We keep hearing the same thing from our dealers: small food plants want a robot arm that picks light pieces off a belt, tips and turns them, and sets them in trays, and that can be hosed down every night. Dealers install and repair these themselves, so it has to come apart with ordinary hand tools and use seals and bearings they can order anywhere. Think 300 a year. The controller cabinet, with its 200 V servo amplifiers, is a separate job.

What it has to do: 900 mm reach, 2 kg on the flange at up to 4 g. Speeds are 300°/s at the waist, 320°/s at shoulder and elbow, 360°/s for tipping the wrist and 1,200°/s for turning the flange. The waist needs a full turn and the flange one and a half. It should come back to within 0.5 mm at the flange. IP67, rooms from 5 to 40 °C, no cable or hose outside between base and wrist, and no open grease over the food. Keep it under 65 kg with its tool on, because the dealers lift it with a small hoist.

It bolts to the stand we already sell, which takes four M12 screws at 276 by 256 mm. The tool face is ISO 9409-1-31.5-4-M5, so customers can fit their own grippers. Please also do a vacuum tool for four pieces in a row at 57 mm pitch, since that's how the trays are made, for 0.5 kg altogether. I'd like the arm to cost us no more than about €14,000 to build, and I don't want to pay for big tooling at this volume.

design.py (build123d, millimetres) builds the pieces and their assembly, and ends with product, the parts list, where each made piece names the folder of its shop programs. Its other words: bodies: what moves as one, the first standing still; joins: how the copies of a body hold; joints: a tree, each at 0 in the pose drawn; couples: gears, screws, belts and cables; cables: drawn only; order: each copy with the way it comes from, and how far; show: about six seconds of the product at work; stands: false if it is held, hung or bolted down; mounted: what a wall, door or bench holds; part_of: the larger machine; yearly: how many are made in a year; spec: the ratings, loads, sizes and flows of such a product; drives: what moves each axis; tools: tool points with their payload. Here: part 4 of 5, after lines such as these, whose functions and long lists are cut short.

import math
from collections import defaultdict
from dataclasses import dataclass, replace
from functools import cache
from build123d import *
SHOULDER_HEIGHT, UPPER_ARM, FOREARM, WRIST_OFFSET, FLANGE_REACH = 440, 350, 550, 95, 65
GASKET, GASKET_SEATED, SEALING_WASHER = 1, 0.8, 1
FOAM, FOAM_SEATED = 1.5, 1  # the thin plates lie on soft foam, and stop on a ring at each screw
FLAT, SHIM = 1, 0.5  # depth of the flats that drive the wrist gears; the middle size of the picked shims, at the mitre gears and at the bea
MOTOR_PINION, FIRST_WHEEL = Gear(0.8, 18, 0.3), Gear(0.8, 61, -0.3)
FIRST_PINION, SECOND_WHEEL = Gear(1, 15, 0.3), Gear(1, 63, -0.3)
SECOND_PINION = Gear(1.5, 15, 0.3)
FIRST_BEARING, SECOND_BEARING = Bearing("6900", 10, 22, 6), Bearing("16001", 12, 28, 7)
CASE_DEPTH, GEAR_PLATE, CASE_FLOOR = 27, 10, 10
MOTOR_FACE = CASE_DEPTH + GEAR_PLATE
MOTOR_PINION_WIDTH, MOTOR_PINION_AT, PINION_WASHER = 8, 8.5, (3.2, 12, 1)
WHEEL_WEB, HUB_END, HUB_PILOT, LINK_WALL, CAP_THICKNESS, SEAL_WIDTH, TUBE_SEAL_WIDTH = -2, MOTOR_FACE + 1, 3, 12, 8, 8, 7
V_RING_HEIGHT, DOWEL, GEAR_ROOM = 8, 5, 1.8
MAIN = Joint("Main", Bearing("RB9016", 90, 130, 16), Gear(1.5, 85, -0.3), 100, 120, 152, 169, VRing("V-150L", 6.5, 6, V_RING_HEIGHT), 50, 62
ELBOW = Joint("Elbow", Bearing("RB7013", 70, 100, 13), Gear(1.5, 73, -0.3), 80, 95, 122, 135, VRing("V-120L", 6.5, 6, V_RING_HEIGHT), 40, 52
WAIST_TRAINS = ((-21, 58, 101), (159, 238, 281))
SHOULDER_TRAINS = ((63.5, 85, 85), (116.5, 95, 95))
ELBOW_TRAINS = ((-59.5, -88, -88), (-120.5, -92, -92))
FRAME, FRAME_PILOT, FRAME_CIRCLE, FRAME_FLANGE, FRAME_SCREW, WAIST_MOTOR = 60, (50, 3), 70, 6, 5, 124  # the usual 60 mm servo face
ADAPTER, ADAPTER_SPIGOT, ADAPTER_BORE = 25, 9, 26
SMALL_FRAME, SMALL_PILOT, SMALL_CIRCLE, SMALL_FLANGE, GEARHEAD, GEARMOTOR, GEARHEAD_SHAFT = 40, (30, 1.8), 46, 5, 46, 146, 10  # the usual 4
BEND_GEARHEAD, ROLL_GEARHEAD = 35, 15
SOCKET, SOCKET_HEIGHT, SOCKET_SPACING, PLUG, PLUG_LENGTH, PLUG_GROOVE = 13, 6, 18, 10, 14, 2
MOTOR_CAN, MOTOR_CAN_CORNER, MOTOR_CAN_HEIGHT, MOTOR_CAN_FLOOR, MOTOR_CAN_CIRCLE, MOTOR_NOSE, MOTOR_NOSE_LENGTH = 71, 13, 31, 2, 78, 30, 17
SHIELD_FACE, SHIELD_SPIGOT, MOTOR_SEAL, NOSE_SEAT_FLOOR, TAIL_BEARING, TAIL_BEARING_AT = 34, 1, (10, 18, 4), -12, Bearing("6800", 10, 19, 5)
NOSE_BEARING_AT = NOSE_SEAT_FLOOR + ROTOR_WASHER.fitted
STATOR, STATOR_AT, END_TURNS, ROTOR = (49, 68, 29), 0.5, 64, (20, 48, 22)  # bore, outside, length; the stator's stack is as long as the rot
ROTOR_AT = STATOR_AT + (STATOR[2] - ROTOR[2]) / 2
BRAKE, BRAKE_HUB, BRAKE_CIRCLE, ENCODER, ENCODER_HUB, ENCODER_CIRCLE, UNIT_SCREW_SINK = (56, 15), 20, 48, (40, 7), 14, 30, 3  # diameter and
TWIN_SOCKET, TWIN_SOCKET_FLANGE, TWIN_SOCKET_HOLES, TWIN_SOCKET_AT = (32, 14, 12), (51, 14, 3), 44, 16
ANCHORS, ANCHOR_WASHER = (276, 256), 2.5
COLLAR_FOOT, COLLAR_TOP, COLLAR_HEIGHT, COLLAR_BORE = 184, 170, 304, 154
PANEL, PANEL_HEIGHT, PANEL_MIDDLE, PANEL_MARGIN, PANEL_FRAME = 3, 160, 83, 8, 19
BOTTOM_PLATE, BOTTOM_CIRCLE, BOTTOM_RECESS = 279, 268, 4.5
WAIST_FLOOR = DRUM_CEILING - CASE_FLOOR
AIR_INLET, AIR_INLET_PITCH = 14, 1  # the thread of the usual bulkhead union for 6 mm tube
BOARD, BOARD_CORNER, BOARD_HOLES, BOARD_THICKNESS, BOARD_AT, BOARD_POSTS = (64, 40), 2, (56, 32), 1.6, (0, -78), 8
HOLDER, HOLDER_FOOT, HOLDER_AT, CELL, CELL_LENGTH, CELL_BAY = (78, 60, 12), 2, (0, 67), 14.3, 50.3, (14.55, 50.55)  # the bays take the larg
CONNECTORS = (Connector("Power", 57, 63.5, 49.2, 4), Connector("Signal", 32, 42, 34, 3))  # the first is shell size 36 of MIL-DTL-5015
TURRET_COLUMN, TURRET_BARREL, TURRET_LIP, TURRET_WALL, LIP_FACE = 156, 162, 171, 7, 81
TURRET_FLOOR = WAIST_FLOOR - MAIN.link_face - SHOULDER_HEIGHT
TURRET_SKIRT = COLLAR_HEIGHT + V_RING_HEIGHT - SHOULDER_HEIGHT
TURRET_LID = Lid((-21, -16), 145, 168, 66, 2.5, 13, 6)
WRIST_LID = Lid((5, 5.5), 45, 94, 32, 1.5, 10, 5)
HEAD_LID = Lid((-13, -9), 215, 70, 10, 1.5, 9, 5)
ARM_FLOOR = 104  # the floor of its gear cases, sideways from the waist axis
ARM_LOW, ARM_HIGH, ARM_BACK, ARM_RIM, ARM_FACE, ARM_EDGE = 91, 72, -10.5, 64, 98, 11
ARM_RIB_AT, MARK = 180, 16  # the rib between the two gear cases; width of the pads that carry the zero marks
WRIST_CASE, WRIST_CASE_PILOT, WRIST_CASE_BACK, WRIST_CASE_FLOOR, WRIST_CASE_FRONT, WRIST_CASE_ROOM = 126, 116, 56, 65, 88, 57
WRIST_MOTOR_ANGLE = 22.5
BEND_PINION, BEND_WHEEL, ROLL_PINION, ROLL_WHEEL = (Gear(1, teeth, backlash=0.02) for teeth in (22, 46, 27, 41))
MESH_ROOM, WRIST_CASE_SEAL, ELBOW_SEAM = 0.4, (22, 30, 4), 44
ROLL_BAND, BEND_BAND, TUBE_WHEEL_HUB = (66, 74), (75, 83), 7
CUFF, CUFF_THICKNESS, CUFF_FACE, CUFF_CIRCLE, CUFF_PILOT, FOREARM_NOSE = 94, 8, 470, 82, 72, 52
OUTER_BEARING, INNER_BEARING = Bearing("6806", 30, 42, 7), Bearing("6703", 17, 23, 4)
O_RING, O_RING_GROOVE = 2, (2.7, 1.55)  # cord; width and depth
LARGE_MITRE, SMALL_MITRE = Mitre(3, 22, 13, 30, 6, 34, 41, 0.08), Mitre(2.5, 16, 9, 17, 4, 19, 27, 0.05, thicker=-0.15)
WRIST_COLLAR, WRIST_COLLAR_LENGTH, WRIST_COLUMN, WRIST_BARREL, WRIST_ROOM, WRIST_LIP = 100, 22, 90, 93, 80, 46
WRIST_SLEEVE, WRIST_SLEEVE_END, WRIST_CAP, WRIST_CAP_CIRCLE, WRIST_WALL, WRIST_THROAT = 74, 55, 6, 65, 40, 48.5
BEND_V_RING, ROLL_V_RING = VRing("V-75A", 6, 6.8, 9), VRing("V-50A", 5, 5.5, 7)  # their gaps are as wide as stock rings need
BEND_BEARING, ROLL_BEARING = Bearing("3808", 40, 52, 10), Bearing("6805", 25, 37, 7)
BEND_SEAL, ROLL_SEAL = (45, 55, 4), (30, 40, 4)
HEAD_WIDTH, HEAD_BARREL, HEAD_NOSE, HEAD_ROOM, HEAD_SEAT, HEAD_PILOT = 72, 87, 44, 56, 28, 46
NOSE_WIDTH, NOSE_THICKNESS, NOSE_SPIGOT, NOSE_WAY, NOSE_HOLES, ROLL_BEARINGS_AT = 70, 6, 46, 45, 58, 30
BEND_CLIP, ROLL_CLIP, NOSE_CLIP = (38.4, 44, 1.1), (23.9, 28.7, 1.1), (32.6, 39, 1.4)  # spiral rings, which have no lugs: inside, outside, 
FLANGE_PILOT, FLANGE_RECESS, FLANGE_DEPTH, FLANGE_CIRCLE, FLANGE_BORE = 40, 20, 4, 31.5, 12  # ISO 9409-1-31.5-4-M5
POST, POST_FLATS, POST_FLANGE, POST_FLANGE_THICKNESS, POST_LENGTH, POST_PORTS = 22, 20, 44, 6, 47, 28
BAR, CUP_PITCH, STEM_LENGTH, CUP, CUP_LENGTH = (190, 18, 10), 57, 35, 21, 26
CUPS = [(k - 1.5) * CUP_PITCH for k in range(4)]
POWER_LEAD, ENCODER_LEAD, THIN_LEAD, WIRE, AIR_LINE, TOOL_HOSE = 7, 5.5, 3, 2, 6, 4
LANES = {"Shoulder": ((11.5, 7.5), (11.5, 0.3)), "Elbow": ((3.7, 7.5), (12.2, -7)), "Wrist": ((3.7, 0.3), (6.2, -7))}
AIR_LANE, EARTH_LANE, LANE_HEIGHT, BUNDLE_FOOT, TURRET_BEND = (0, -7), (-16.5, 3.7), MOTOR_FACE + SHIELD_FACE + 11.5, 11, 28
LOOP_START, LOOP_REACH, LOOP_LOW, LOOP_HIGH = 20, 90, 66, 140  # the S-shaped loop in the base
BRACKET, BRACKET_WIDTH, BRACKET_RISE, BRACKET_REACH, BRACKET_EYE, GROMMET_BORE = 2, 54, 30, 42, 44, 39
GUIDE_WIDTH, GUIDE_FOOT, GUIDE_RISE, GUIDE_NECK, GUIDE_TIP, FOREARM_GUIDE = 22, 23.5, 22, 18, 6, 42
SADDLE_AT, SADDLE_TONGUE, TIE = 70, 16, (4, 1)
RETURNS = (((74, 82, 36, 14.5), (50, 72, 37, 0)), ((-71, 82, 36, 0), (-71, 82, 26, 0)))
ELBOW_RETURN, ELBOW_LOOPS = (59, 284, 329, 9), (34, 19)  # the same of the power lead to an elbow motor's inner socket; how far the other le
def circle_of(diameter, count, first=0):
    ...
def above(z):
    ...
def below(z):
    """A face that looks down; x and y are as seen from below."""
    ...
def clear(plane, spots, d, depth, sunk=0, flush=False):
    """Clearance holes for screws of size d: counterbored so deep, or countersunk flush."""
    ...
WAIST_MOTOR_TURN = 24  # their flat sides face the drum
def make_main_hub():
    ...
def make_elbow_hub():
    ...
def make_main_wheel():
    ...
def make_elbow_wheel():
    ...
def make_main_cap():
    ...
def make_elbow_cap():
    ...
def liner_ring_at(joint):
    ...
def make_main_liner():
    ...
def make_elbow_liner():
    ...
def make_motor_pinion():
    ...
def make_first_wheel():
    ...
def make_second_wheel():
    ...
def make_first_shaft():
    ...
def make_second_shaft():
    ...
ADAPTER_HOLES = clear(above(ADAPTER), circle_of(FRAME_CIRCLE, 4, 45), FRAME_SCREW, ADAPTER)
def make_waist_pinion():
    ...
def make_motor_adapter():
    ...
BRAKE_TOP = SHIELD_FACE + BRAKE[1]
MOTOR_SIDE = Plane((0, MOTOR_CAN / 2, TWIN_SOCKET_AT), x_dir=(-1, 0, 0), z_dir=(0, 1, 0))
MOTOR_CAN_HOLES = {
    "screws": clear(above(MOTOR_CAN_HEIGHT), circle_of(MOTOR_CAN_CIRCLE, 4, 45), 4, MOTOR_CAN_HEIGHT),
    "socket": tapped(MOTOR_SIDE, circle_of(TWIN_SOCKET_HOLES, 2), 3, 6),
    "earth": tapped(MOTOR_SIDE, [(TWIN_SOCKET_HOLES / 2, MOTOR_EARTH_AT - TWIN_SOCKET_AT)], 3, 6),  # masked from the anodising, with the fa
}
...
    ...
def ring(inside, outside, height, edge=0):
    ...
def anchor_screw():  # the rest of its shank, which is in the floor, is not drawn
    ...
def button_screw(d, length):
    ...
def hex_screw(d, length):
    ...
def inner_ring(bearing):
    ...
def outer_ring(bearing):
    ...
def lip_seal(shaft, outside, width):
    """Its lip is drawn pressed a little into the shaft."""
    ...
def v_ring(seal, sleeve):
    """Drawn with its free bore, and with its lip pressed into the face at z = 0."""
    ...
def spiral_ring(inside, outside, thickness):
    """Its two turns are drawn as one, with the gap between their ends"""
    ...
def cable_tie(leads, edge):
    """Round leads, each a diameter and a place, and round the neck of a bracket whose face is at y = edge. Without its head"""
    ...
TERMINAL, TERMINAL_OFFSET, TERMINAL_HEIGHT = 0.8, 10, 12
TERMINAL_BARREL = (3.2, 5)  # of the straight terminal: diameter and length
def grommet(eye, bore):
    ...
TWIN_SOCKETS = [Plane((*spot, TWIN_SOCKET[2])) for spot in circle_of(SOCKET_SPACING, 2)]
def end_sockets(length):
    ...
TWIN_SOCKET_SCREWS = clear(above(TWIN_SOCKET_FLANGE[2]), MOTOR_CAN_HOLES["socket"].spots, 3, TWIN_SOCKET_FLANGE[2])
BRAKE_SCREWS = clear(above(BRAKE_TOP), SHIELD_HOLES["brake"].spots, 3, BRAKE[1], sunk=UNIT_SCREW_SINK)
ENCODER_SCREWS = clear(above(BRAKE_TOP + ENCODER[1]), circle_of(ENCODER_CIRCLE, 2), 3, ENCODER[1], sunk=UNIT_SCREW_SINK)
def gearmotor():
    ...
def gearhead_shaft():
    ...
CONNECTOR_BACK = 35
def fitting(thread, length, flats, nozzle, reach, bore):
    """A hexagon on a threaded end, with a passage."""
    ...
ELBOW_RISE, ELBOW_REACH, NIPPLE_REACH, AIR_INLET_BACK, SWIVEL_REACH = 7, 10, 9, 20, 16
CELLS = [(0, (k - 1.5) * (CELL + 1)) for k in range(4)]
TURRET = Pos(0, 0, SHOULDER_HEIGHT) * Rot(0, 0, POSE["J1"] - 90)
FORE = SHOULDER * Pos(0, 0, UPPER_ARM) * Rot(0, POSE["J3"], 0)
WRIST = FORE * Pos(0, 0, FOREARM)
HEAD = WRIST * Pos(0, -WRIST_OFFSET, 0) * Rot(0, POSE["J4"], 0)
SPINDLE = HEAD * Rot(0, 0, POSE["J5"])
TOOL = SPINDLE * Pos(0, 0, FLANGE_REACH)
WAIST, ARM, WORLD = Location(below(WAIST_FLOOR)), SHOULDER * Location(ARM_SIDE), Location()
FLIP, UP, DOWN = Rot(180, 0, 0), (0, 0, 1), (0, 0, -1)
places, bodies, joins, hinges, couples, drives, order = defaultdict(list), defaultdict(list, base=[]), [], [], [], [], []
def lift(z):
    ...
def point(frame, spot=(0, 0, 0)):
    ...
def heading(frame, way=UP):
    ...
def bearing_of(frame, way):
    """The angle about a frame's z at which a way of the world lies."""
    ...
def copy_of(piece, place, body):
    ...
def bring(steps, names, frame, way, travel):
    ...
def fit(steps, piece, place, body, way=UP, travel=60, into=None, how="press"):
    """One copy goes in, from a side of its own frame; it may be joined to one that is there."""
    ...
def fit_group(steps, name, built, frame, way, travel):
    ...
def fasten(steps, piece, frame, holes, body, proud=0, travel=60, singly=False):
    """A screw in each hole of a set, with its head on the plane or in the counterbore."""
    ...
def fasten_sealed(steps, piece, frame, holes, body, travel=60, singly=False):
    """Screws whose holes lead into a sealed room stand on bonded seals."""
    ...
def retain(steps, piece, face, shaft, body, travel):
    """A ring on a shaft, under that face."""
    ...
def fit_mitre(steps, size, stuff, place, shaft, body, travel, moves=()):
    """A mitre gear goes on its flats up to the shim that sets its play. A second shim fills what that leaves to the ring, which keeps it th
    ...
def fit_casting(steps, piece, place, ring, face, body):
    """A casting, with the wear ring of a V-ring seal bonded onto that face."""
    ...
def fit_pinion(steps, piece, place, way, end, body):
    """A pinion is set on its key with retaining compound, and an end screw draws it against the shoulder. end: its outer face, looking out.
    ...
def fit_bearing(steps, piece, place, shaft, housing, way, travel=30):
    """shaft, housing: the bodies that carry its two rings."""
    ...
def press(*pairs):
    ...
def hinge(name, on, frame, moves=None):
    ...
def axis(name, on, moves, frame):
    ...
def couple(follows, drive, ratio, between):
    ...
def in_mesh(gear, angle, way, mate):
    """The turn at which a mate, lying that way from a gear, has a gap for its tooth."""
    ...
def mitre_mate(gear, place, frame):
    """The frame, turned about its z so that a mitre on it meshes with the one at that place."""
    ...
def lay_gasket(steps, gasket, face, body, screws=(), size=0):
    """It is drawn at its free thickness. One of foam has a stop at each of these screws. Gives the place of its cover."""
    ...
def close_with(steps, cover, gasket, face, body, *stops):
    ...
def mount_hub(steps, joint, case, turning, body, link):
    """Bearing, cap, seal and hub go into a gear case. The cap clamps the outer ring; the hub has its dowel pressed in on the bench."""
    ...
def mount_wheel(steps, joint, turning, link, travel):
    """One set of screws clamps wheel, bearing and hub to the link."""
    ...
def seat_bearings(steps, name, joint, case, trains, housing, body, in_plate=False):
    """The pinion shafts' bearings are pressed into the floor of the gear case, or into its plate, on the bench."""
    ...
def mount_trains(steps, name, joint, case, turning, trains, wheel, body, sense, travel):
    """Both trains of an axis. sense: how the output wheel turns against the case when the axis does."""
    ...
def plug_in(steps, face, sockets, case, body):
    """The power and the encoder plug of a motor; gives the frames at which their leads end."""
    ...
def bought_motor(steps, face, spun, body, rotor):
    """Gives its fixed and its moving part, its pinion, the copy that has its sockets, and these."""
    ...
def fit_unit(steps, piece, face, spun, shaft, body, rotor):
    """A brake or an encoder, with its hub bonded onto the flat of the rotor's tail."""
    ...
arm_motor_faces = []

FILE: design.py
def built_motor(steps, face, spun, body, rotor):
    """The same of a motor of the upper arm, which is built up and run on the bench."""
    can = fit(steps, "Motor can", face, body)
    fit(steps, "Motor seal", face * lift(MOTOR_SEAL[2] - MOTOR_NOSE_LENGTH) * FLIP, body, travel=10, into=can)
    stator = fit(steps, "Motor stator", face, body, travel=35, into=can, how="glue")
    fit(steps, "Rotor wave washer", face * lift(NOSE_SEAT_FLOOR), body, travel=50)
    shaft = fit(unit := [], "Rotor shaft", spun, rotor)
    magnets = fit(unit, "Motor rotor", spun * lift(ROTOR_AT), rotor, UP, 50, into=shaft, how="glue")
    front = fit_bearing(unit, f"Bearing {FIRST_BEARING.code}", face * lift(NOSE_BEARING_AT), rotor, body, DOWN)
    shield = fit(end := [], "End shield", face, body)
    tail = fit_bearing(end, f"Bearing {TAIL_BEARING.code}", face * lift(TAIL_BEARING_AT), rotor, body, DOWN)
    fit_group(unit, f"{rotor} shield", end, face, UP, 50)  # pressed on by the inner ring, through the shield's bore
    fit_group(steps, f"{rotor} core", unit, face, UP, 70)
    press((front[0], shaft), (tail[0], shaft), (tail[1], shield), (shield, can))
    for piece, screw, holes in (("Motor brake", "Cap screw M3x16", BRAKE_SCREWS), ("Motor encoder", "Cap screw M3x8", ENCODER_SCREWS)):
        fit_unit(steps, piece, face, spun, shaft, body, rotor)
        fasten(steps, screw, face, holes, body, travel=20)
    socket = fit(steps, "Motor socket", side := face * Location(MOTOR_SIDE), body, travel=10)
    fasten(steps, "Cap screw M3x8", side, TWIN_SOCKET_SCREWS, body, travel=20)
    fasten(steps, "Earth terminal M3", face, MOTOR_CAN_HOLES["earth"], body, travel=10)
    fasten(steps, "Cap screw M3x6", face, MOTOR_CAN_HOLES["earth"], body, TERMINAL, 20)
    fit(steps, "Rotor key", spun, rotor, (1, 0, 0), 10, into=shaft)
    pinion = fit_pinion(steps, "Motor pinion", place := spun * lift(-MOTOR_FACE), DOWN, place * lift(MOTOR_PINION_AT) * FLIP, rotor)
    arm_motor_faces.append(face)
    return [stator, magnets], pinion, socket, [Plane(Location(MOTOR_SIDE) * Location(plane)) for plane in TWIN_SOCKETS]


def mount_motors(steps, build, screw, holes, waiting, turn, body, travel):
    ends, units = [], []
    for rotor, centre, rotor_turn, first_name, first_wheel in waiting:
        built, face, spun = [], centre * lift(MOTOR_FACE) * Rot(0, 0, turn), centre * Rot(0, 0, rotor_turn)
        unit, pinion, case, sockets = build(built, face, spun * lift(MOTOR_FACE), body, rotor)
        fit_group(steps, f"{rotor} set", built, face, UP, travel)
        fasten(steps, screw, face, holes, body, travel=travel)
        couple(rotor, first_name, -FIRST_WHEEL.teeth / MOTOR_PINION.teeth, [pinion, first_wheel])
        ends.append((face, sockets, case))
        units += unit
    return units, [plug_in(steps, *end, body) for end in ends]


def seal_hub(steps, joint, case, turning, plate, hub_name, body, link, travel):
    fit(steps, f"{joint.name} tube seal", case * lift(MOTOR_FACE) * FLIP, body, DOWN, travel, into=plate)
    name = fit(steps, f"{joint.name} liner", turning, link, UP, travel, into=hub_name)
    retain(steps, f"{joint.name} liner ring", turning * lift(liner_ring_at(joint)), name, link, 10)


def lanes_of(*kinds):
    """The diameter and the lane of each lead to these pairs of motors."""
    return [(d, (side * x, y)) for kind in kinds for d, (x, y) in zip((POWER_LEAD, ENCODER_LEAD), LANES[kind]) for side in (1, -1)]


def tie_to(steps, bracket, piece, place, body):
    steps.append({"put": [name := copy_of(piece, place, body)], "in_place": "tied"})
    joins.append([name, bracket, "tie"])

def drive(name, by, geared, peak, speed, lasting=None):
    """geared: what motors and gearing give without a pause. lasting, peak: the amplifiers' limits, set to what the teeth bear."""
    drives.append({"joint": name, "by": by[:2], "rated": round(min(geared, lasting or 0.7 * peak), 1), "peak": peak, "speed": speed, "brake": True})


def tandem_torque(joint, motor_torque, efficiency=0.92):
    return 2 * motor_torque * efficiency * joint.wheel.teeth / SECOND_PINION.teeth * SECOND_WHEEL.teeth / FIRST_PINION.teeth * FIRST_WHEEL.teeth / MOTOR_PINION.teeth


def wrist_torque(gearhead, pinion, wheel, motor_torque=0.2, efficiency=0.8):
    return motor_torque * efficiency * gearhead * wheel.teeth / pinion.teeth


# Base and waist: the base lies open below, and the drive is built up inside it.
BELOW = WAIST_FLOOR + 60
WAIST_HUB = TURRET * Location(WAIST_SIDE)
axis("J1", "base", "turret", TURRET)
base = fit_casting(order, "Base", WORLD, "Main wear ring", above(COLLAR_HEIGHT), "base")
waist_case = fit(unit := [], "Waist case", WAIST, "base")
waist_hub = mount_hub(unit, MAIN, WAIST, WAIST_HUB, "base", "turret")
seat_bearings(unit, "J1", MAIN, WAIST, WAIST_TRAINS, waist_case, "base")
for spot in WAIST_DOWELS:
    fit(unit, "Dowel 5x16", WAIST * Pos(*spot, CASE_DEPTH - 7), "base", travel=20, into=waist_case)
fit_group(order, "waist bearing", unit, WAIST, UP, BELOW)
fasten(order, "Sealing washer 9", WORLD, BASE_HOLES["fitted"], "base")
fasten(order, "Fitted bolt", WORLD, BASE_HOLES["fitted"], "base", SEALING_WASHER)
fasten_sealed(order, "Hex screw M8x25", WORLD, BASE_HOLES["waist"], "base")
fasten(order, "Sight glass", WORLD, BASE_HOLES["window"], "base", travel=20)
turret = fit_casting(unit := [], "Turret", TURRET, "Main wear ring", LIP, "turret")
fit(unit, "Main outer seal", TURRET * lift(TURRET_SKIRT - V_RING_HEIGHT), "turret", DOWN, 30, into=turret)
fit_group(order, "sealed turret", unit, TURRET, UP, 40)
waist_wheel = mount_wheel(order, MAIN, WAIST_HUB, "turret", BELOW)
waiting = mount_trains(order, "J1", MAIN, WAIST, WAIST_HUB, WAIST_TRAINS, waist_wheel, "base", -1, BELOW)
waist_plate = fit(unit := [], "Waist plate", WAIST, "base")
seat_bearings(unit, "J1", MAIN, WAIST, WAIST_TRAINS, waist_plate, "base", in_plate=True)
fit_group(order, "waist plate with bearings", unit, WAIST, UP, BELOW)
fasten(order, "Cap screw M4x16", WAIST, WAIST_PLATE_HOLES["screws"], "base", travel=BELOW)
fasten_sealed(order, "Grease plug", WAIST, WAIST_PLATE_HOLES["grease"], "base", travel=BELOW)
seal_hub(order, MAIN, WAIST, WAIST_HUB, waist_plate, waist_hub, "base", "turret", BELOW)
WAIST_MOTOR_HOLES = clear(above(ADAPTER + FRAME_FLANGE), ADAPTER_HOLES.spots, FRAME_SCREW, ADAPTER + FRAME_FLANGE)
waist_motors, waist_plugs = mount_motors(order, bought_motor, "Cap screw M5x40", WAIST_MOTOR_HOLES, waiting, WAIST_MOTOR_TURN, "base", BELOW)
drive("J1", waist_motors, tandem_torque(MAIN, 1.27), 300, 300)
BOARD_PLACE, HOLDER_PLACE = WAIST * Pos(*BOARD_AT, MOTOR_FACE + BOARD_POSTS), WAIST * Pos(*HOLDER_AT, MOTOR_FACE)
fasten(order, "Board spacer", WAIST, WAIST_PLATE_HOLES["board"], "base", travel=BELOW)
fit(order, "Backup board", BOARD_PLACE, "base", UP, BELOW)
fasten(order, "Cap screw M3x16", WAIST, WAIST_PLATE_HOLES["board"], "base", BOARD_POSTS + BOARD_THICKNESS, BELOW)
holder = fit(order, "Cell holder", HOLDER_PLACE, "base", UP, BELOW)
fasten(order, "Cap screw M3x8", WAIST, WAIST_PLATE_HOLES["holder"], "base", HOLDER_FOOT, BELOW)
for k, spot in enumerate(CELLS):
    name = copy_of("Cell", HOLDER_PLACE * Pos(*spot, 2 + CELL / 2) * Rot(0, 0, 180 * k) * Rot(0, 90, 0) * lift(-CELL_LENGTH / 2), "base")
    bring(order, [name], HOLDER_PLACE, UP, BELOW)
    joins.append([name, holder, "snap"])
bracket = fit(unit := [], "Cable bracket", place := WAIST * lift(MOTOR_FACE) * Rot(0, 0, WAIST_BRACKET_TURN), "base")
fit(unit, "Cable bracket grommet", place * lift(BRACKET_RISE - BRACKET), "base", travel=10, into=bracket, how="snap")
fit_group(order, "harness eye", unit, place, UP, BELOW)
fasten(order, "Cap screw M4x10", place, clear(above(BRACKET), BRACKET_SCREWS, 4, BRACKET), "base", travel=BELOW)
fasten(order, "Board spacer", TURRET, TURRET_HOLES["floor"][0], "turret", travel=240)
turret_guide = fit(order, "Cable guide", place := TURRET * TURRET_GUIDE * lift(BOARD_POSTS), "turret", travel=240)
fasten(order, "Cap screw M3x16", place, GUIDE_HOLES, "turret", travel=240)
TURRET_TERMINAL = TURRET * Pos(*TURRET_EARTH, TURRET_FLOOR + LINK_WALL)
fit(order, "Earth terminal M4", TURRET_TERMINAL, "turret", travel=30)
fit(order, "Cap screw M4x6", TURRET_TERMINAL * lift(TERMINAL), "turret", travel=240)

# Upper arm, with the shoulder and elbow drives.
ELBOW_CASE, SHOULDER_HUB, ELBOW_HUB = ARM * Pos(0, UPPER_ARM), TURRET * Location(ARM_SIDE), FORE * Location(ARM_SIDE)
axis("J2", "turret", "upper arm", ARM)
axis("J3", "upper arm", "forearm", ELBOW_CASE)
upper_arm = fit(unit := [], "Upper arm", ARM, "upper arm")
for joint, case in ((MAIN, ARM), (ELBOW, ELBOW_CASE)):
    fit(unit, f"{joint.name} outer seal", case * lift(LIP_FACE - ARM_FLOOR), "upper arm", DOWN, 30, into=upper_arm)
shoulder_hub = mount_hub(unit, MAIN, ARM, SHOULDER_HUB, "upper arm", "turret")
elbow_hub = mount_hub(unit, ELBOW, ELBOW_CASE, ELBOW_HUB, "upper arm", "forearm")
seat_bearings(unit, "J2", MAIN, ARM, SHOULDER_TRAINS, upper_arm, "upper arm")
seat_bearings(unit, "J3", ELBOW, ELBOW_CASE, ELBOW_TRAINS, upper_arm, "upper arm")
fasten_sealed(unit, "Grease plug", ARM, ARM_HOLES["grease"], "upper arm", travel=20)
for spot in ARM_DOWELS:
    fit(unit, "Dowel 5x16", ARM * Pos(*spot, CASE_DEPTH - 7), "upper arm", into=upper_arm)
fit_group(order, "arm bearings", unit, ARM, UP, 40)
shoulder_wheel = mount_wheel(order, MAIN, SHOULDER_HUB, "turret", 120)
fit_casting(unit := [], "Elbow housing", FORE, "Elbow wear ring", LIP, "forearm")
fit_group(order, "faced elbow", unit, FORE, (0, -1, 0), 40)
elbow_wheel = mount_wheel(order, ELBOW, ELBOW_HUB, "forearm", 120)
shoulder_waiting = mount_trains(order, "J2", MAIN, ARM, SHOULDER_HUB, SHOULDER_TRAINS, shoulder_wheel, "upper arm", -1, 80)
elbow_waiting = mount_trains(order, "J3", ELBOW, ELBOW_CASE, ELBOW_HUB, ELBOW_TRAINS, elbow_wheel, "upper arm", 1, 80)
arm_plate = fit(unit := [], "Arm plate", ARM, "upper arm")
seat_bearings(unit, "J2", MAIN, ARM, SHOULDER_TRAINS, arm_plate, "upper arm", in_plate=True)
seat_bearings(unit, "J3", ELBOW, ELBOW_CASE, ELBOW_TRAINS, arm_plate, "upper arm", in_plate=True)
fit_group(order, "arm plate with bearings", unit, ARM, UP, 60)
fasten(order, "Cap screw M4x16", ARM, ARM_PLATE_HOLES["screws"], "upper arm")
seal_hub(order, MAIN, ARM, SHOULDER_HUB, arm_plate, shoulder_hub, "upper arm", "turret", 120)
seal_hub(order, ELBOW, ELBOW_CASE, ELBOW_HUB, arm_plate, elbow_hub, "upper arm", "forearm", 120)
shoulder_motors, shoulder_plugs = mount_motors(order, built_motor, "Sunk screw M4x40", SHIELD_HOLES["screws"], shoulder_waiting, 180, "upper arm", 70)
elbow_motors, elbow_plugs = mount_motors(order, built_motor, "Sunk screw M4x40", SHIELD_HOLES["screws"], elbow_waiting, 0, "upper arm", 70)
drive("J2", shoulder_motors, tandem_torque(MAIN, 0.85), 300, 320)
drive("J3", elbow_motors, tandem_torque(ELBOW, 0.85), 180, 320)
saddle = fit(order, "Cable saddle", ARM * SADDLE, "upper arm", travel=70)
fasten(order, "Cap screw M3x8", ARM * SADDLE, SADDLE_HOLES, "upper arm", travel=70)

CROSS = mitre_mate(SMALL_MITRE, SPINDLE, HEAD * Rot(-90, 0, 0))
CROSS_FAR = CROSS * lift(WRIST_OFFSET) * FLIP
BEND_SHAFT = HEAD * Pos(0, WRIST_OFFSET, 0) * Location(WRIST_SIDE)
INNER_MITRE, OUTER_MITRE = mitre_mate(SMALL_MITRE, CROSS_FAR, WRIST * FLIP), mitre_mate(LARGE_MITRE, BEND_SHAFT, WRIST * FLIP)
INNER, OUTER = (frame * FLIP * lift(-FOREARM) for frame in (INNER_MITRE, OUTER_MITRE))
axis("J4", "forearm", "head", HEAD * Rot(-90, 0, 0))
axis("J5", "head", "flange", SPINDLE)
hinge("outer tube", "forearm", FORE)
hinge("inner tube", "outer tube", FORE)
hinge("cross shaft", "head", CROSS)

# Wrist motors on their gear case; each comes out backward with its pinion on, once the can is off.
wrist_case = fit(unit := [], "Wrist case", FORE, "forearm")
fit(unit, "O-ring 112x2", FORE * lift(WRIST_CASE_RING), "forearm", DOWN, 20)
fit(unit, "Dowel 5x12", FORE * Pos(*WRIST_CASE_DOWEL[0], WRIST_CASE_BACK - 5.5), "forearm", DOWN, 20, into=wrist_case)
fit(unit, "Dowel 5x12", FORE * Pos(*FOREARM_DOWEL[0], WRIST_CASE_FRONT - 6.5), "forearm", UP, 20, into=wrist_case)
fit(unit, "Wrist case seal", FORE * lift(WRIST_CASE_FLOOR - WRIST_CASE_SEAL[2]), "forearm", UP, 30, into=wrist_case)
for holes in WRIST_GREASE:
    fasten(unit, "Set screw M6x8", FORE, holes, "forearm", -0.2, 15)
wrist_motors, wrist_pinions = [], []
for kind, spot, way, tube, wheel, pinion in (("Bend", WRIST_MOTORS[0], WRIST_MOTOR_ANGLE, OUTER, BEND_WHEEL, BEND_PINION),
                                             ("Roll", WRIST_MOTORS[1], WRIST_MOTOR_ANGLE + 180, INNER, ROLL_WHEEL, ROLL_PINION)):
    centre, output = FORE * Pos(*spot), f"{kind.lower()} output"
    spun = centre * Rot(0, 0, in_mesh(wheel, bearing_of(FORE, heading(tube, (1, 0, 0))), way, pinion))
    face = centre * Rot(0, 0, way) * lift(WRIST_CASE_BACK) * FLIP
    motor = [copy_of(f"{kind} gearmotor", face, "forearm"), copy_of(f"{kind} gearmotor shaft", spun * lift(WRIST_CASE_BACK) * FLIP, output)]
    bring(built := [], motor, face, UP, 0)
    wrist_pinions.append(fit_pinion(built, f"{kind} pinion", spun, UP, spun * lift(BEND_BAND[1]), output))
    fit_group(unit, f"{output} set", built, face, UP, 40)
    fasten(unit, "Cap screw M4x12", face, clear(above(SMALL_FLANGE), circle_of(SMALL_CIRCLE, 4, 45), 4, SMALL_FLANGE), "forearm", travel=160)
    hinge(output, "forearm", centre)
    wrist_motors.append((motor, face))
fit_group(order, "wrist motors", unit, FORE, UP, 170)
fasten(order, "Cap screw M5x35", FORE, WRIST_CASE_HOLES["screws"], "forearm")
wrist_plugs = [plug_in(order, face, end_sockets(GEARMOTOR), motor[0], "forearm") for motor, face in wrist_motors]
forearm_guide = fit(order, "Cable guide", FORE * CAN_GUIDE, "forearm", travel=30)
fasten(order, "Cap screw M3x8", FORE * CAN_GUIDE, GUIDE_HOLES, "forearm", travel=30)
fit(order, "O-ring 108x2", FORE * lift(FACE_GROOVE[2] + O_RING_GROOVE[1] / 2), "forearm", travel=10)

# Forearm, with the two drive tubes one inside the other.
forearm = fit(unit := [], "Forearm", FORE, "forearm")
fit(unit, "O-ring 68x2", FORE * lift(CUFF_RING), "forearm", travel=50)
fit(unit, "Dowel 5x10", FORE * Pos(*CUFF_DOWEL[0], CUFF_FACE - 4), "forearm", travel=20, into=forearm)
fit(unit, "Outer tube wave washer", FORE * lift(REAR_SEAT_FLOOR) * FLIP, "forearm", travel=25)
outer_tube = fit(tube := [], "Outer tube", OUTER, "outer tube")
outer_rear = fit_bearing(tube, "Bearing 6806", FORE * lift(REAR_BEARING_AT), "outer tube", "forearm", DOWN)
bend_wheel = fit(tube, "Bend wheel", OUTER, "outer tube", DOWN, 30, into=outer_tube)
retain(tube, "Bend wheel ring", OUTER * lift(BEND_WHEEL_BACK), outer_tube, "outer tube", 10)
fit_group(unit, "outer drive", tube, FORE, DOWN, FOREARM - 90)
outer_front = fit_bearing(unit, "Bearing 6806", FORE * lift(FRONT_BEARING_AT), "outer tube", "forearm", UP)
outer_mitre = fit_mitre(unit, "Large", "steel", OUTER_MITRE, outer_tube, "outer tube", 30)
inner_front = fit_bearing(unit, "Bearing 6703", FORE * lift(INNER_FRONT_AT), "inner tube", "outer tube", UP)
fit(unit, "Inner tube wave washer", FORE * lift(INNER_SEAT_FLOOR) * FLIP, "outer tube", travel=15)
inner_tube = fit(tube := [], "Inner tube", INNER, "inner tube")
inner_rear = fit_bearing(tube, "Bearing 6703", FORE * lift(OUTER_ENDS[0]), "inner tube", "outer tube", DOWN)
roll_wheel = fit(tube, "Roll wheel", INNER, "inner tube", DOWN, 30, into=inner_tube)
retain(tube, "Roll wheel ring", INNER * lift(ROLL_WHEEL_BACK), inner_tube, "inner tube", 10)
fit_group(unit, "inner drive", tube, FORE, DOWN, FOREARM - 70)
inner_mitre = fit_mitre(unit, "Small", "steel", INNER_MITRE, inner_tube, "inner tube", 30)
for rear, front, shaft, housing in ((outer_rear, outer_front, outer_tube, forearm), (inner_rear, inner_front, inner_tube, outer_tube)):
    press((rear[0], shaft), (front[0], shaft), (front[1], housing))
fit_group(order, "forearm drive", unit, FORE, UP, 40)
fasten_sealed(order, "Button screw M6x20", FORE, FOREARM_HOLES["elbow"], "forearm", travel=30, singly=True)

# Flange in the nose plate: it is pressed into its outer bearing while an anvil still reaches that ring.
nose_plate = fit(nose := [], "Nose plate", HEAD, "head")
fit(nose, "O-ring 42x2", HEAD * lift(NOSE_RING), "head", DOWN, 20)
roll_rings = [fit_bearing(nose, "Bearing 6805", HEAD * lift(ROLL_SHOULDER - ROLL_BEARING.width), "flange", "head", DOWN)]
fit(nose, "Roll seal", HEAD * lift(NOSE_FACE) * FLIP, "head", DOWN, 10, into=nose_plate)
tool_flange = fit(unit := [], "Tool flange", SPINDLE, "flange")
fit(unit, "Dowel 5x10", TOOL * Pos(*FLANGE_HOLES[1].spots[0], -5), "flange", travel=15, into=tool_flange)
fit(unit, "Roll outer seal", SPINDLE * lift(NOSE_FACE), "flange", DOWN, 40, into=tool_flange)
fit_group(nose, "sealed flange", unit, HEAD, UP, 50)
fit(nose, "Nose shim", HEAD * lift(ROLL_BEARINGS_AT + ROLL_BEARING.width), "head", DOWN, 30)
roll_rings.append(fit_bearing(nose, "Bearing 6805", HEAD * lift(ROLL_BEARINGS_AT), "flange", "head", DOWN))
fit(nose, "Nose circlip", HEAD * lift(NOSE_CLIP_AT), "head", DOWN, 20, into=nose_plate, how="snap")
fit(nose, "Roll shim", SPINDLE * lift(ROLL_BEARINGS_AT - SHIM), "flange", DOWN, 20)
fit(nose, "Roll circlip", SPINDLE * lift(ROLL_CLIP_AT), "flange", DOWN, 20, into=tool_flange, how="snap")
flange_mitre = fit_mitre(nose, "Small", "acetal", SPINDLE, tool_flange, "flange", 20)

# Head on the bend shaft, with the cross shaft inside it.
bend_shaft = fit(head := [], "Bend shaft", BEND_SHAFT, "head")
cross_shaft = fit(unit := [], "Cross shaft", CROSS, "cross shaft")
cross_rings = [fit_bearing(unit, "Bearing 6703", CROSS * lift(SMALL_MITRE.mounting), "cross shaft", "head", DOWN)]
near_mitre = fit_mitre(unit, "Small", "steel", CROSS, cross_shaft, "cross shaft", 20)
fit_group(head, "cross drive", unit, CROSS, DOWN, 75)
cross_rings.append(fit_bearing(head, "Bearing 6703", CROSS_FAR * lift(SMALL_MITRE.mounting), "cross shaft", "head", DOWN))
fit_casting(unit := [], "Wrist head", HEAD, "Head wear ring", HEAD_SIDE.offset(HEAD_LIP - HEAD_SEAT), "head")
fit_group(head, "faced head", unit, HEAD, (0, -1, 0), 50)
fasten(head, "Sunk screw M4x12", BEND_SHAFT, BEND_SHAFT_HOLES, "head")
fit_group(head, "nose", nose, HEAD, UP, 50)
fasten(head, "Button screw M3x12", HEAD, NOSE_PLATE_HOLES, "head", travel=30)

# Wrist housing, head and bevel wheels; the whole slides into mesh on the forearm.
BEND_AXIS = WRIST * Location(WRIST_SIDE)
wrist_housing = fit(wrist := [], "Wrist housing", WRIST, "forearm")
bend_rings = [fit_bearing(wrist, "Bearing 3808", BEND_AXIS * lift(BEND_BEARING_AT), "head", "forearm", UP)]
fit(wrist, "Bend outer seal", BEND_AXIS * lift(WRIST_LIP + BEND_V_RING.fitted) * FLIP, "forearm", DOWN, 20, into=wrist_housing)
wrist_cap = fit(wrist, "Wrist cap", BEND_AXIS, "forearm", travel=10)
fasten(wrist, "Sunk screw M3x12", BEND_AXIS, WRIST_CAP_HOLES, "forearm", travel=20)
fit(wrist, "Bend seal", BEND_AXIS * lift(WRIST_CAP_FACE) * FLIP, "forearm", DOWN, 10, into=wrist_cap)
fit_group(wrist, "whole head", head, BEND_AXIS, UP, 60)
fit(wrist, "Bend shim", BEND_SHAFT * lift(BEND_BEARING_AT - SHIM), "head", DOWN, 100)
fit(wrist, "Bend circlip", BEND_SHAFT * lift(BEND_CLIP_AT), "head", DOWN, 100, into=bend_shaft, how="snap")
bend_mitre = fit_mitre(wrist, "Large", "acetal", BEND_SHAFT, bend_shaft, "head", 100, ((BEND_AXIS, (0, 0, -32)), (WRIST * Location(WRIST_LID.seat), (0, 0, 80))))
far_mitre = fit_mitre(wrist, "Small", "acetal", CROSS_FAR, cross_shaft, "cross shaft", 100)
for pairs, shaft, housing in ((roll_rings, tool_flange, nose_plate), (cross_rings, cross_shaft, bend_shaft), (bend_rings, bend_shaft, wrist_housing)):
    press(*((inner, shaft) for inner, _ in pairs), *((outer, housing) for _, outer in pairs))
fit_group(order, "whole wrist", wrist, WRIST, UP, 80)
fasten(order, "Cap screw M4x16", FORE, clear(below(CUFF_BACK), FOREARM_HOLES["wrist"].spots, 4, CUFF_THICKNESS), "forearm", travel=30, singly=True)
couple("outer tube", "J4", -1, [outer_mitre, bend_mitre])
couple("cross shaft", "J5", -1, [near_mitre, flange_mitre])
couple("inner tube", "cross shaft", -1, [inner_mitre, far_mitre])
couple("bend output", "outer tube", -BEND_WHEEL.teeth / BEND_PINION.teeth, [wrist_pinions[0], bend_wheel])
# The inner tube turns with the outer one as well, so the roll pinion really turns by the difference of J4 and J5, and the controller
# runs its motor with both. A couple follows one joint only, and this one gives the share of J5
couple("roll output", "inner tube", -ROLL_WHEEL.teeth / ROLL_PINION.teeth, [wrist_pinions[1], roll_wheel])
drive("J4", wrist_motors[0][0], wrist_torque(BEND_GEARHEAD, BEND_PINION, BEND_WHEEL), 16, 360, lasting=7)
drive("J5", wrist_motors[1][0], wrist_torque(ROLL_GEARHEAD, ROLL_PINION, ROLL_WHEEL), 3, 1200, lasting=2)
drives[-1]["with"] = "J4"

# The harness is threaded, and tied once to each link. Then the covers go on.
TURRET_TIE = TURRET * lift(TURRET_FLOOR + LINK_WALL + BOARD_POSTS + GUIDE_RISE)
ARM_TIE = ARM * Location(Plane.XZ.shift_origin((0, 0, LANE_HEIGHT))) * lift(SADDLE_TONGUE - SADDLE_AT)
FOREARM_TIE = FORE * CAN_GUIDE * Pos(0, BRACKET, GUIDE_RISE)
ARM_BUNDLE = [(d, (x, -y)) for d, (x, y) in (*lanes_of(*LANES), (AIR_LINE, AIR_LANE))]
TURRET_BUNDLE = [(d, (-x, -y)) for d, (x, y) in (*lanes_of(*LANES), (AIR_LINE, AIR_LANE), (THIN_LEAD, EARTH_LANE))]
FOREARM_BUNDLE = [(d, (side * x, d / 2)) for d, x in ((POWER_LEAD, 3.7), (ENCODER_LEAD, 10.2)) for side in (1, -1)]

tie_to(order, turret_guide, "Turret tie", TURRET_TIE, "turret")
tie_to(order, saddle, "Arm tie", ARM_TIE, "upper arm")
tie_to(order, forearm_guide, "Forearm tie", FOREARM_TIE, "forearm")
fit(order, "O-ring 132x2", FORE * lift(CAN_RING), "forearm", DOWN, 30)
fit(order, "Rear can", FORE, "forearm", DOWN, 60)
for holes in CAN_HOLES:
    fasten(order, "Button screw M3x8", FORE, holes, "forearm", travel=12)
for cover, frame, lid, screws, size, screw, body in (("Head", HEAD, HEAD_LID, HEAD_SCREWS, 3, "Button screw M3x8", "head"), ("Wrist", WRIST, WRIST_LID, WRIST_SCREWS, 4, "Hex screw M4x10", "forearm"),
                                                     ("Turret", TURRET, TURRET_LID, TURRET_SCREWS, 4, "Button screw M4x10", "turret")):
    place = close_with(order, f"{cover} {'cover' if lid is TURRET_LID else 'plate'}", f"{cover} gasket", frame * Location(lid.seat), body, screws, size)
    fasten(order, screw, place, clear(above(lid.thickness), screws, size, lid.thickness), body, travel=20)
lay_gasket(order, "Arm gasket", ARM * lift(ARM_RIM), "upper arm")
fit(order, "Arm cover", ARM, "upper arm")
fasten(order, "Hex screw M4x45", ARM, COVER_HOLES, "upper arm")
REAR = Location(panel_plane(90, FOAM_SEATED))
fit(unit := [], "Connector plate", REAR, "base")
for kind, gasket, spot in zip(CONNECTORS, ("Power gasket", "Socket gasket"), CONNECTOR_SPOTS):
    close_with(unit, f"{kind.name} connector", gasket, REAR * Pos(*spot, PANEL), "base")
    fasten(unit, f"Cap screw M{kind.screw}x8", REAR, CONNECTOR_PLATE_HOLES[f"{kind.name} screws"], "base", GASKET_SEATED + PANEL, 30)
fasten(unit, "Air inlet", REAR, CONNECTOR_PLATE_HOLES["air"], "base", travel=20)
for spot in CONNECTOR_PLATE_HOLES["air"].spots:
    fit(unit, "Thin nut M14x1", REAR * Pos(*spot) * FLIP, "base", travel=20)
fasten_sealed(unit, "Hex screw M5x12", REAR, CONNECTOR_PLATE_HOLES["earth"], "base", travel=20)
STUD = REAR * Pos(*CONNECTOR_PLATE_HOLES["earth"].spots[0]) * FLIP
STUD_TERMINALS = [STUD * lift(k * TERMINAL) * Rot(0, 0, 90 - 180 * k) for k in (0, 1)]
for place in STUD_TERMINALS:
    fit(unit, "Earth terminal M5", place, "base", travel=20)
fit(unit, "Nut M5", STUD * lift(2 * TERMINAL), "base", travel=20)
lay_gasket(order, "Front gasket", Location(panel_plane(90)), "base", panel_screws(PANELS[90]), 5)
fit_group(order, "connectors", unit, REAR, UP, 40)
fasten(order, "Hex screw M5x12", REAR, panel_holes(PANELS[90]), "base", travel=20)
for way, plate in ((270, "Front"), (0, "Side")):
    place = close_with(order, f"{plate} plate", f"{plate} gasket", Location(panel_plane(way)), "base", panel_screws(PANELS[way]), 5)
    fasten(order, "Hex screw M5x12", place, panel_holes(PANELS[way]), "base", travel=20)
place = close_with(order, "Bottom plate", "Bottom gasket", Location(below(BOTTOM_RECESS)), "base", BASE_HOLES["bottom"].spots, 4)
fasten(order, "Sunk screw M4x10", place, BOTTOM_PLATE_HOLES, "base", travel=20)
fasten(order, "Washer M12", WORLD, BASE_HOLES["anchors"], "base", travel=30, singly=True)
fasten(order, "Anchor screw", WORLD, BASE_HOLES["anchors"], "base", ANCHOR_WASHER, 50, singly=True)

# The suction bar, a user's tool for light pieces: at 60 kPa its cups hold 65 N, which is 0.65 kg at 4 g with a margin of two.
# Each hose starts at a restrictor, so that an uncovered cup doesn't bleed the others.
fit(order, "O-ring 16x2", TOOL * lift(O_RING_GROOVE[1] / 2 - FLANGE_DEPTH), "flange", travel=10)
tool_post = fit(unit := [], "Tool post", TOOL, "flange")
for spot in POST_HOLES["bar"][1].spots:
    fit(unit, "Dowel 3x10", TOOL * Pos(*spot, POST_LENGTH - 5), "flange", travel=15, into=tool_post)
fasten(unit, "Rotary fitting", TOOL, POST_INLET, "flange", travel=10)
fit_group(order, "manifold", unit, TOOL, UP, 25)
fasten(order, "Cap screw M5x12", TOOL, POST_HOLES["flange"][0], "flange")
for holes in POST_HOLES["ports"]:
    fasten(order, "Hose nipple", TOOL, holes, "flange", travel=10)
fit(unit := [], "Suction bar", TOOL, "flange")
for x in CUPS:
    stem = fit(unit, "Cup stem", TOOL * Pos(x, 0, BAR_FACE), "flange", travel=15)
    fit(unit, "Suction cup", TOOL * Pos(x, 0, BAR_FACE + STEM_LENGTH), "flange", travel=15, into=stem)
    fit(unit, "Elbow fitting", TOOL * Pos(x, 0, POST_LENGTH) * Rot(0, 0, 90) * FLIP, "flange", travel=10)
fit_group(order, "cups", unit, TOOL, UP, 30)
fasten(order, "Cap screw M4x12", TOOL, BAR_HOLES[0], "flange")


# ================================================================ harness
def lead(d, finish, *corners, sweep=0):
    """A cable along (body, frame, point) corners, each rounded to a little over three diameters, or to the sweep where there is room."""
    spots = [Vector(point(frame, spot)) for _, frame, spot in corners]
    ways = [(b - a).normalized() for a, b in zip(spots, spots[1:])]
    through = [(corners[0][0], spots[0], ways[0])]
    for (body, _, _), last, spot, following, before, after in zip(corners[1:], spots, spots[1:], spots[2:], ways, ways[1:]):
        turn = math.tan(math.radians(before.get_angle(after)) / 2)
        reach = max(3.15 * d * turn, min(sweep * turn, 0.48 * (spot - last).length, 0.48 * (following - spot).length))
        through += [(body, spot - before * reach, before), (body, spot + after * reach, after)] if reach > 1 else [(body, spot, (before + after).normalized())]
    through.append((corners[-1][0], spots[-1], ways[-1]))
    return {"d": d, "finish": finish, "through": [[body, [round(v, 2) for v in spot], [round(v, 4) for v in way]] for body, spot, way in through]}


def seen_in(frame, other, spot):
    return tuple((frame.inverse() * other * Pos(*spot)).position)


def from_socket(kind, k):
    """From one of the nine ways of a base connector."""
    x, y = CONNECTOR_SPOTS[kind]
    return [("base", REAR, (x + 8 * (k % 3 - 1), y + 8 * (k // 3 - 1), z)) for z in (PANEL + GASKET_SEATED - CONNECTOR_BACK, -CONNECTOR_BACK - 15)]


def to_turret(start, x, y):
    """Round the loop in the base and up the waist to the tie in the turret, in the lane at x, y."""
    loop = ((LOOP_START, LOOP_LOW - y), (-LOOP_REACH - y, LOOP_LOW - y), (-LOOP_REACH - y, LOOP_HIGH + y), (-y, LOOP_HIGH + y), (-y, WAIST_FLOOR - MOTOR_FACE - BRACKET_RISE))
    return [*start, *(("base", WORLD, (-x, *spot)) for spot in loop), ("turret", TURRET, (-x, -y, TURRET_FLOOR + LINK_WALL)), ("turret", TURRET_TIE, (-x, -y, 0))]


def to_shoulder(start, x, y):
    """On through the turret, toward the shoulder's liner."""
    across, _, high = seen_in(TURRET, ARM, (x, y, 0))
    cut = TURRET_BEND - y * math.tan(math.radians(22.5))
    return [*to_turret(start, x, y), ("turret", TURRET, (-x, -y, -cut)), ("turret", TURRET, (across, cut, high))]


def up_the_arm(x, y):
    return [("upper arm", ARM, (x, along, LANE_HEIGHT - y)) for along in (y, SADDLE_AT - SADDLE_TONGUE, ARM_RIB_AT)]


def round_to(plug, x, y, side, out_at, in_at, rise):
    """Out of its lane, and round a loop that lies still to the plug of a motor of the upper arm."""
    (across, _, high), lane = seen_in(ARM, plug, (0, 0, 0)), LANE_HEIGHT - y
    loop = ((x, out_at, lane), (side, out_at, lane + rise), (side, in_at, lane + rise), (across, in_at, high))
    return [*(("upper arm", ARM, spot) for spot in loop), ("upper arm", plug, (0, 0, 0))]


def into_elbow(x, y, depth):
    across, _, along = seen_in(FORE, ARM, (x, UPPER_ARM - y, 0))
    return [("upper arm", ARM, (x, UPPER_ARM - y, LANE_HEIGHT - y)), ("forearm", FORE, (across, depth - along, along))]


def into_plug(body, plug, straight):
    return [(body, plug, (0, 0, straight)), (body, plug, (0, 0, 0))]


def motor_leads():
    leads = []
    for kind, (d, finish) in enumerate(((POWER_LEAD, "orange rubber"), (ENCODER_LEAD, "green rubber"))):
        for k in range(2):
            (x, y), start, plug = lanes_of("Shoulder")[2 * kind + k][1], from_socket(kind, k), waist_plugs[k][kind]
            leads.append(lead(d, finish, *start, *into_plug("base", plug, 30 + 14 * kind)))
            leads.append(lead(d, finish, *to_shoulder(from_socket(kind, 2 + k), x, y), *up_the_arm(x, y)[:2], *round_to(shoulder_plugs[k][kind], x, y, *RETURNS[k][kind])))
            (x, y), plug, loop = lanes_of("Elbow")[2 * kind + k][1], elbow_plugs[k][kind], ELBOW_LOOPS[kind]
            turn = [("upper arm", ARM, (x, seen_in(ARM, plug, (0, 0, loop))[1], LANE_HEIGHT - y)), *into_plug("upper arm", plug, loop)]
            leads.append(lead(d, finish, *to_shoulder(from_socket(kind, 4 + k), x, y), *up_the_arm(x, y), *(turn if k or kind else round_to(plug, x, y, *ELBOW_RETURN))))
            (x, y), plug, loop = lanes_of("Wrist")[2 * kind + k][1], wrist_plugs[k][kind], 38 - 10 * kind
            row = FOREARM_BUNDLE[2 * kind + k][1]
            can = [("forearm", FOREARM_TIE, (*row, z)) for z in (-GUIDE_RISE - 10, 0, seen_in(FOREARM_TIE, plug, (0, 0, loop))[2])]
            leads.append(lead(d, finish, *to_shoulder(from_socket(kind, 6 + k), x, y), *up_the_arm(x, y), *into_elbow(x, y, 36), *can, *into_plug("forearm", plug, loop)))
    return leads


def motor_wires():
    """From the stator, the earth screw, the brake and the encoder of each motor of the upper arm into its socket."""
    block, entry = MOTOR_CAN / 2 + TWIN_SOCKET[2] - 4, TWIN_SOCKET_AT + TWIN_SOCKET[1] / 2
    ways = [(THIN_LEAD, "orange rubber", [(*SHIELD_HOLES["lead"].spots[0], z) for z in (STATOR_AT + STATOR[2], SHIELD_FACE + 10)], -3)]
    terminal = MOTOR_CAN_HOLES["earth"].places[0]
    ways.append((WIRE, "#a6c030 rubber", [point(terminal, (0, TERMINAL_HEIGHT + rise, TERMINAL_BARREL[0] / 2 + 0.2)) for rise in (0, 7)], -SOCKET_SPACING / 2))
    for finish, (d, length), top, x in (("red rubber", BRAKE, BRAKE_TOP, 5), ("green rubber", ENCODER, BRAKE_TOP + ENCODER[1], 11)):
        ways.append((WIRE, finish, [(x, math.sqrt(d**2 / 4 - x**2), top - length / 2)], x))
    return [lead(d, finish, *(("upper arm", face, spot) for spot in (*start, (x, block, start[-1][2]), (x, block, entry)))) for face in arm_motor_faces for d, finish, start, x in ways]


def air_line():
    inlet = [("base", REAR, (*CONNECTOR_PLATE_HOLES["air"].spots[0], z)) for z in (PANEL - AIR_INLET_BACK, -55)]
    x, y = AIR_LANE
    return lead(AIR_LINE, "blue plastic", *to_shoulder(inlet, x, y), *up_the_arm(x, y), *into_elbow(x, y, 44), ("forearm", FORE, (0, 0, 0)), ("forearm", FORE, (0, 0, FOREARM / 2)),
                ("forearm", WRIST, (0, 0, 0)), ("head", HEAD, (0, 0, 0)), ("flange", TOOL, (0, 0, -POST_PILOT - SWIVEL_REACH)))


def tool_hoses():
    port, nozzle = POST_FLATS / 2 + NIPPLE_REACH, POST_LENGTH - ELBOW_RISE
    loops = (("white plastic", (-1, 0), ((-42, 0, POST_PORTS), (-42, 28, POST_PORTS), (-36, 28, 120), (CUPS[0], 28, 120))),
             ("#c9c27a plastic", (0, 1), ((0, 34, POST_PORTS), (8, 28, 134), (CUPS[1], 28, 134))),
             ("#4a3a3c plastic", (0, -1), ((0, -34, POST_PORTS), (60, -34, 16), (66, 40, 18), (94, 40, 112), (CUPS[2], 38, 112))),
             ("#6a6c74 plastic", (1, 0), ((42, 0, POST_PORTS), (42, 28, POST_PORTS), (42, 28, 104), (CUPS[3], 28, 104))))
    return [lead(TOOL_HOSE, finish, *(("flange", TOOL, spot) for spot in ((a * port, b * port, POST_PORTS), *loop, (x, loop[-1][1], nozzle), (x, ELBOW_REACH, nozzle))), sweep=30)
            for (finish, (a, b), loop), x in zip(loops, CUPS)]


def earth_leads():
    """From the power connector to the stud, and from there up the waist to the turret, which has no motor lead of its own."""
    ends = lambda body, terminal, straight: [(body, terminal, (TERMINAL_OFFSET, 0, z)) for z in (TERMINAL_HEIGHT, straight)]
    start, end = ends("base", STUD_TERMINALS[1], 40), ends("turret", TURRET_TERMINAL, 55)
    over = ("turret", TURRET, (-EARTH_LANE[0], -EARTH_LANE[1], seen_in(TURRET, *end[1][1:])[2]))
    return [lead(THIN_LEAD, "#a6c030 rubber", *way) for way in ([*from_socket(0, 8), *ends("base", STUD_TERMINALS[0], 70)[::-1]], [*to_turret(start, *EARTH_LANE), over, *end[::-1]])]


BOARD_PLUGS = {"J1": (-16, 10), "J2": (16, 10)}


def backup_leads():
    cells, out = (("base", BOARD_PLACE, (*spot, BOARD_THICKNESS)) for spot in BOARD_PLUGS.values())
    over = [("base", BOARD_PLACE, (*spot, 26)) for spot in BOARD_PLUGS.values()]
    holder_end = [("base", HOLDER_PLACE, (-CELL_LENGTH / 2 - 2, -HOLDER[1] / 2 + 4, z)) for z in (HOLDER[2], 40)]
    socket = from_socket(1, 8)
    return [lead(THIN_LEAD, "red rubber", *holder_end, over[0], cells), lead(THIN_LEAD, "red rubber", out, over[1], *socket[::-1])]

if __name__ == "__main__":
    assembly = Compound(children=[
        places["Base"][0] * make_base(),  # Base-1
        *[place * piece for piece in [make_main_wear_ring()] for place in places["Main wear ring"]],  # Main wear ring
        places["Waist case"][0] * make_waist_case(),  # Waist case-1
        *[place * piece for piece in [make_main_cap()] for place in places["Main cap"]],  # Main cap
        *[place * piece for piece in [make_main_hub()] for place in places["Main hub"]],  # Main hub
        places["Turret"][0] * make_turret(),  # Turret-1
        *[place * piece for piece in [make_main_wheel()] for place in places["Main wheel"]],  # Main wheel
        *[place * piece for piece in [make_first_shaft()] for place in places["First shaft"]],  # First shaft
        *[place * piece for piece in [make_first_wheel()] for place in places["First wheel"]],  # First wheel
        *[place * piece for piece in [make_second_shaft()] for place in places["Second shaft"]],  # Second shaft
        *[place * piece for piece in [make_second_wheel()] for place in places["Second wheel"]],  # Second wheel
        places["Waist plate"][0] * make_waist_plate(),  # Waist plate-1
        *[place * piece for piece in [make_main_liner()] for place in places["Main liner"]],  # Main liner
        *[place * piece for piece in [make_waist_pinion()] for place in places["Waist pinion"]],  # Waist pinion
        *[place * piece for piece in [make_motor_adapter()] for place in places["Motor adapter"]],  # Motor adapter
        *[place * piece for piece in [make_motor_pinion()] for place in places["Motor pinion"]],  # Motor pinion
        places["Cable bracket"][0] * make_cable_bracket(),  # Cable bracket-1
        places["Backup board"][0] * make_backup_board(),  # Backup board-1
        places["Upper arm"][0] * make_upper_arm(),  # Upper arm-1
        places["Elbow cap"][0] * make_elbow_cap(),  # Elbow cap-1
        places["Elbow hub"][0] * make_elbow_hub(),  # Elbow hub-1
        places["Elbow housing"][0] * make_elbow_housing(),  # Elbow housing-1
        places["Elbow wear ring"][0] * make_elbow_wear_ring(),  # Elbow wear ring-1
        places["Elbow wheel"][0] * make_elbow_wheel(),  # Elbow wheel-1
        places["Arm plate"][0] * make_arm_plate(),  # Arm plate-1
        places["Elbow liner"][0] * make_elbow_liner(),  # Elbow liner-1
        *[place * piece for piece in [make_motor_can()] for place in places["Motor can"]],  # Motor can
        *[place * piece for piece in [make_rotor_shaft()] for place in places["Rotor shaft"]],  # Rotor shaft
        *[place * piece for piece in [make_end_shield()] for place in places["End shield"]],  # End shield
        places["Cable saddle"][0] * make_cable_saddle(),  # Cable saddle-1
        *[place * piece for piece in [make_cable_guide()] for place in places["Cable guide"]],  # Cable guide
        places["Wrist case"][0] * make_wrist_case(),  # Wrist case-1
        places["Bend pinion"][0] * make_bend_pinion(),  # Bend pinion-1
        places["Roll pinion"][0] * make_roll_pinion(),  # Roll pinion-1
        places["Forearm"][0] * make_forearm(),  # Forearm-1
        places["Outer tube"][0] * make_outer_tube(),  # Outer tube-1
        places["Bend wheel"][0] * make_bend_wheel(),  # Bend wheel-1
        places["Large steel mitre"][0] * make_large_steel_mitre(),  # Large steel mitre-1
        places["Inner tube"][0] * make_inner_tube(),  # Inner tube-1
        places["Roll wheel"][0] * make_roll_wheel(),  # Roll wheel-1
        *[place * piece for piece in [make_small_steel_mitre()] for place in places["Small steel mitre"]],  # Small steel mitre
        places["Nose plate"][0] * make_nose_plate(),  # Nose plate-1
        places["Tool flange"][0] * make_tool_flange(),  # Tool flange-1
        *[place * piece for piece in [make_small_acetal_mitre()] for place in places["Small acetal mitre"]],  # Small acetal mitre
        places["Bend shaft"][0] * make_bend_shaft(),  # Bend shaft-1
        places["Cross shaft"][0] * make_cross_shaft(),  # Cross shaft-1
        places["Wrist head"][0] * make_wrist_head(),  # Wrist head-1
        places["Head wear ring"][0] * make_head_wear_ring(),  # Head wear ring-1
        places["Wrist housing"][0] * make_wrist_housing(),  # Wrist housing-1
        places["Wrist cap"][0] * make_wrist_cap(),  # Wrist cap-1
        places["Large acetal mitre"][0] * make_large_acetal_mitre(),  # Large acetal mitre-1
        places["Rear can"][0] * make_rear_can(),  # Rear can-1
        places["Head gasket"][0] * make_head_gasket(),  # Head gasket-1
        places["Head plate"][0] * make_head_plate(),  # Head plate-1
        places["Wrist gasket"][0] * make_wrist_gasket(),  # Wrist gasket-1
        places["Wrist plate"][0] * make_wrist_plate(),  # Wrist plate-1
        places["Turret gasket"][0] * make_turret_gasket(),  # Turret gasket-1
        places["Turret cover"][0] * make_turret_cover(),  # Turret cover-1
        places["Arm gasket"][0] * make_arm_gasket(),  # Arm gasket-1
        places["Arm cover"][0] * make_arm_cover(),  # Arm cover-1
        *[place * piece for piece in [make_front_gasket()] for place in places["Front gasket"]],  # Front gasket
        places["Power gasket"][0] * make_power_gasket(),  # Power gasket-1
        places["Socket gasket"][0] * make_socket_gasket(),  # Socket gasket-1
        places["Front plate"][0] * make_front_plate(),  # Front plate-1
        places["Side gasket"][0] * make_side_gasket(),  # Side gasket-1
        places["Side plate"][0] * make_side_plate(),  # Side plate-1
        places["Connector plate"][0] * make_connector_plate(),  # Connector plate-1
        places["Bottom gasket"][0] * make_bottom_gasket(),  # Bottom gasket-1
        places["Bottom plate"][0] * make_bottom_plate(),  # Bottom plate-1
        places["Tool post"][0] * make_tool_post(),  # Tool post-1
        places["Suction bar"][0] * make_suction_bar(),  # Suction bar-1
        *[place * piece for piece in [make_cup_stem()] for place in places["Cup stem"]],  # Cup stem
        *[place * piece for piece in [fitting(AIR_INLET, AIR_INLET_BACK, 17, 12, 14, AIR_LINE)] for place in places["Air inlet"]],  # Air inlet
        *[place * piece for piece in [anchor_screw()] for place in places["Anchor screw"]],  # Anchor screw
        *[place * piece for piece in [inner_ring(INNER_BEARING)] for place in places["Bearing 6703 inner ring"]],  # Bearing 6703 inner ring
        *[place * piece for piece in [outer_ring(INNER_BEARING)] for place in places["Bearing 6703 outer ring"]],  # Bearing 6703 outer ring
        *[place * piece for piece in [inner_ring(ROLL_BEARING)] for place in places["Bearing 6805 inner ring"]],  # Bearing 6805 inner ring
        *[place * piece for piece in [outer_ring(ROLL_BEARING)] for place in places["Bearing 6805 outer ring"]],  # Bearing 6805 outer ring
        *[place * piece for piece in [inner_ring(OUTER_BEARING)] for place in places["Bearing 6806 inner ring"]],  # Bearing 6806 inner ring
        *[place * piece for piece in [outer_ring(OUTER_BEARING)] for place in places["Bearing 6806 outer ring"]],  # Bearing 6806 outer ring
        places["Bearing 3808 inner ring"][0] * inner_ring(BEND_BEARING),  # Bearing 3808 inner ring-1
        places["Bearing 3808 outer ring"][0] * outer_ring(BEND_BEARING),  # Bearing 3808 outer ring-1
        *[place * piece for piece in [inner_ring(FIRST_BEARING)] for place in places["Bearing 6900 inner ring"]],  # Bearing 6900 inner ring
        *[place * piece for piece in [outer_ring(FIRST_BEARING)] for place in places["Bearing 6900 outer ring"]],  # Bearing 6900 outer ring
        *[place * piece for piece in [inner_ring(TAIL_BEARING)] for place in places["Bearing 6800 inner ring"]],  # Bearing 6800 inner ring
        *[place * piece for piece in [outer_ring(TAIL_BEARING)] for place in places["Bearing 6800 outer ring"]],  # Bearing 6800 outer ring
        *[place * piece for piece in [inner_ring(SECOND_BEARING)] for place in places["Bearing 16001 inner ring"]],  # Bearing 16001 inner ring
        *[place * piece for piece in [outer_ring(SECOND_BEARING)] for place in places["Bearing 16001 outer ring"]],  # Bearing 16001 outer ring
        places["Bend circlip"][0] * spiral_ring(*BEND_CLIP),  # Bend circlip-1
        places["Bend gearmotor"][0] * gearmotor(),  # Bend gearmotor-1
        places["Bend gearmotor shaft"][0] * gearhead_shaft(),  # Bend gearmotor shaft-1
        places["Bend outer seal"][0] * v_ring(BEND_V_RING, WRIST_SLEEVE),  # Bend outer seal-1
        places["Bend seal"][0] * lip_seal(*BEND_SEAL),  # Bend seal-1
        *[place * piece for piece in [ring(3.2, 6, BOARD_POSTS)] for place in places["Board spacer"]],  # Board spacer
        *[place * piece for piece in [button_screw(3, 12)] for place in places["Button screw M3x12"]],  # Button screw M3x12
        *[place * piece for piece in [button_screw(3, 8)] for place in places["Button screw M3x8"]],  # Button screw M3x8
        *[place * piece for piece in [button_screw(4, 10)] for place in places["Button screw M4x10"]],  # Button screw M4x10
        *[place * piece for piece in [hex_screw(4, 10)] for place in places["Hex screw M4x10"]],  # Hex screw M4x10
        *[place * piece for piece in [button_screw(6, 20)] for place in places["Button screw M6x20"]],  # Button screw M6x20
        places["Cable bracket grommet"][0] * grommet(BRACKET_EYE, GROMMET_BORE),  # Cable bracket grommet-1
        places["Turret tie"][0] * cable_tie(TURRET_BUNDLE, -BUNDLE_FOOT),  # Turret tie-1
        places["Arm tie"][0] * cable_tie(ARM_BUNDLE, -BUNDLE_FOOT),  # Arm tie-1
        places["Forearm tie"][0] * cable_tie(FOREARM_BUNDLE, 0),  # Forearm tie-1
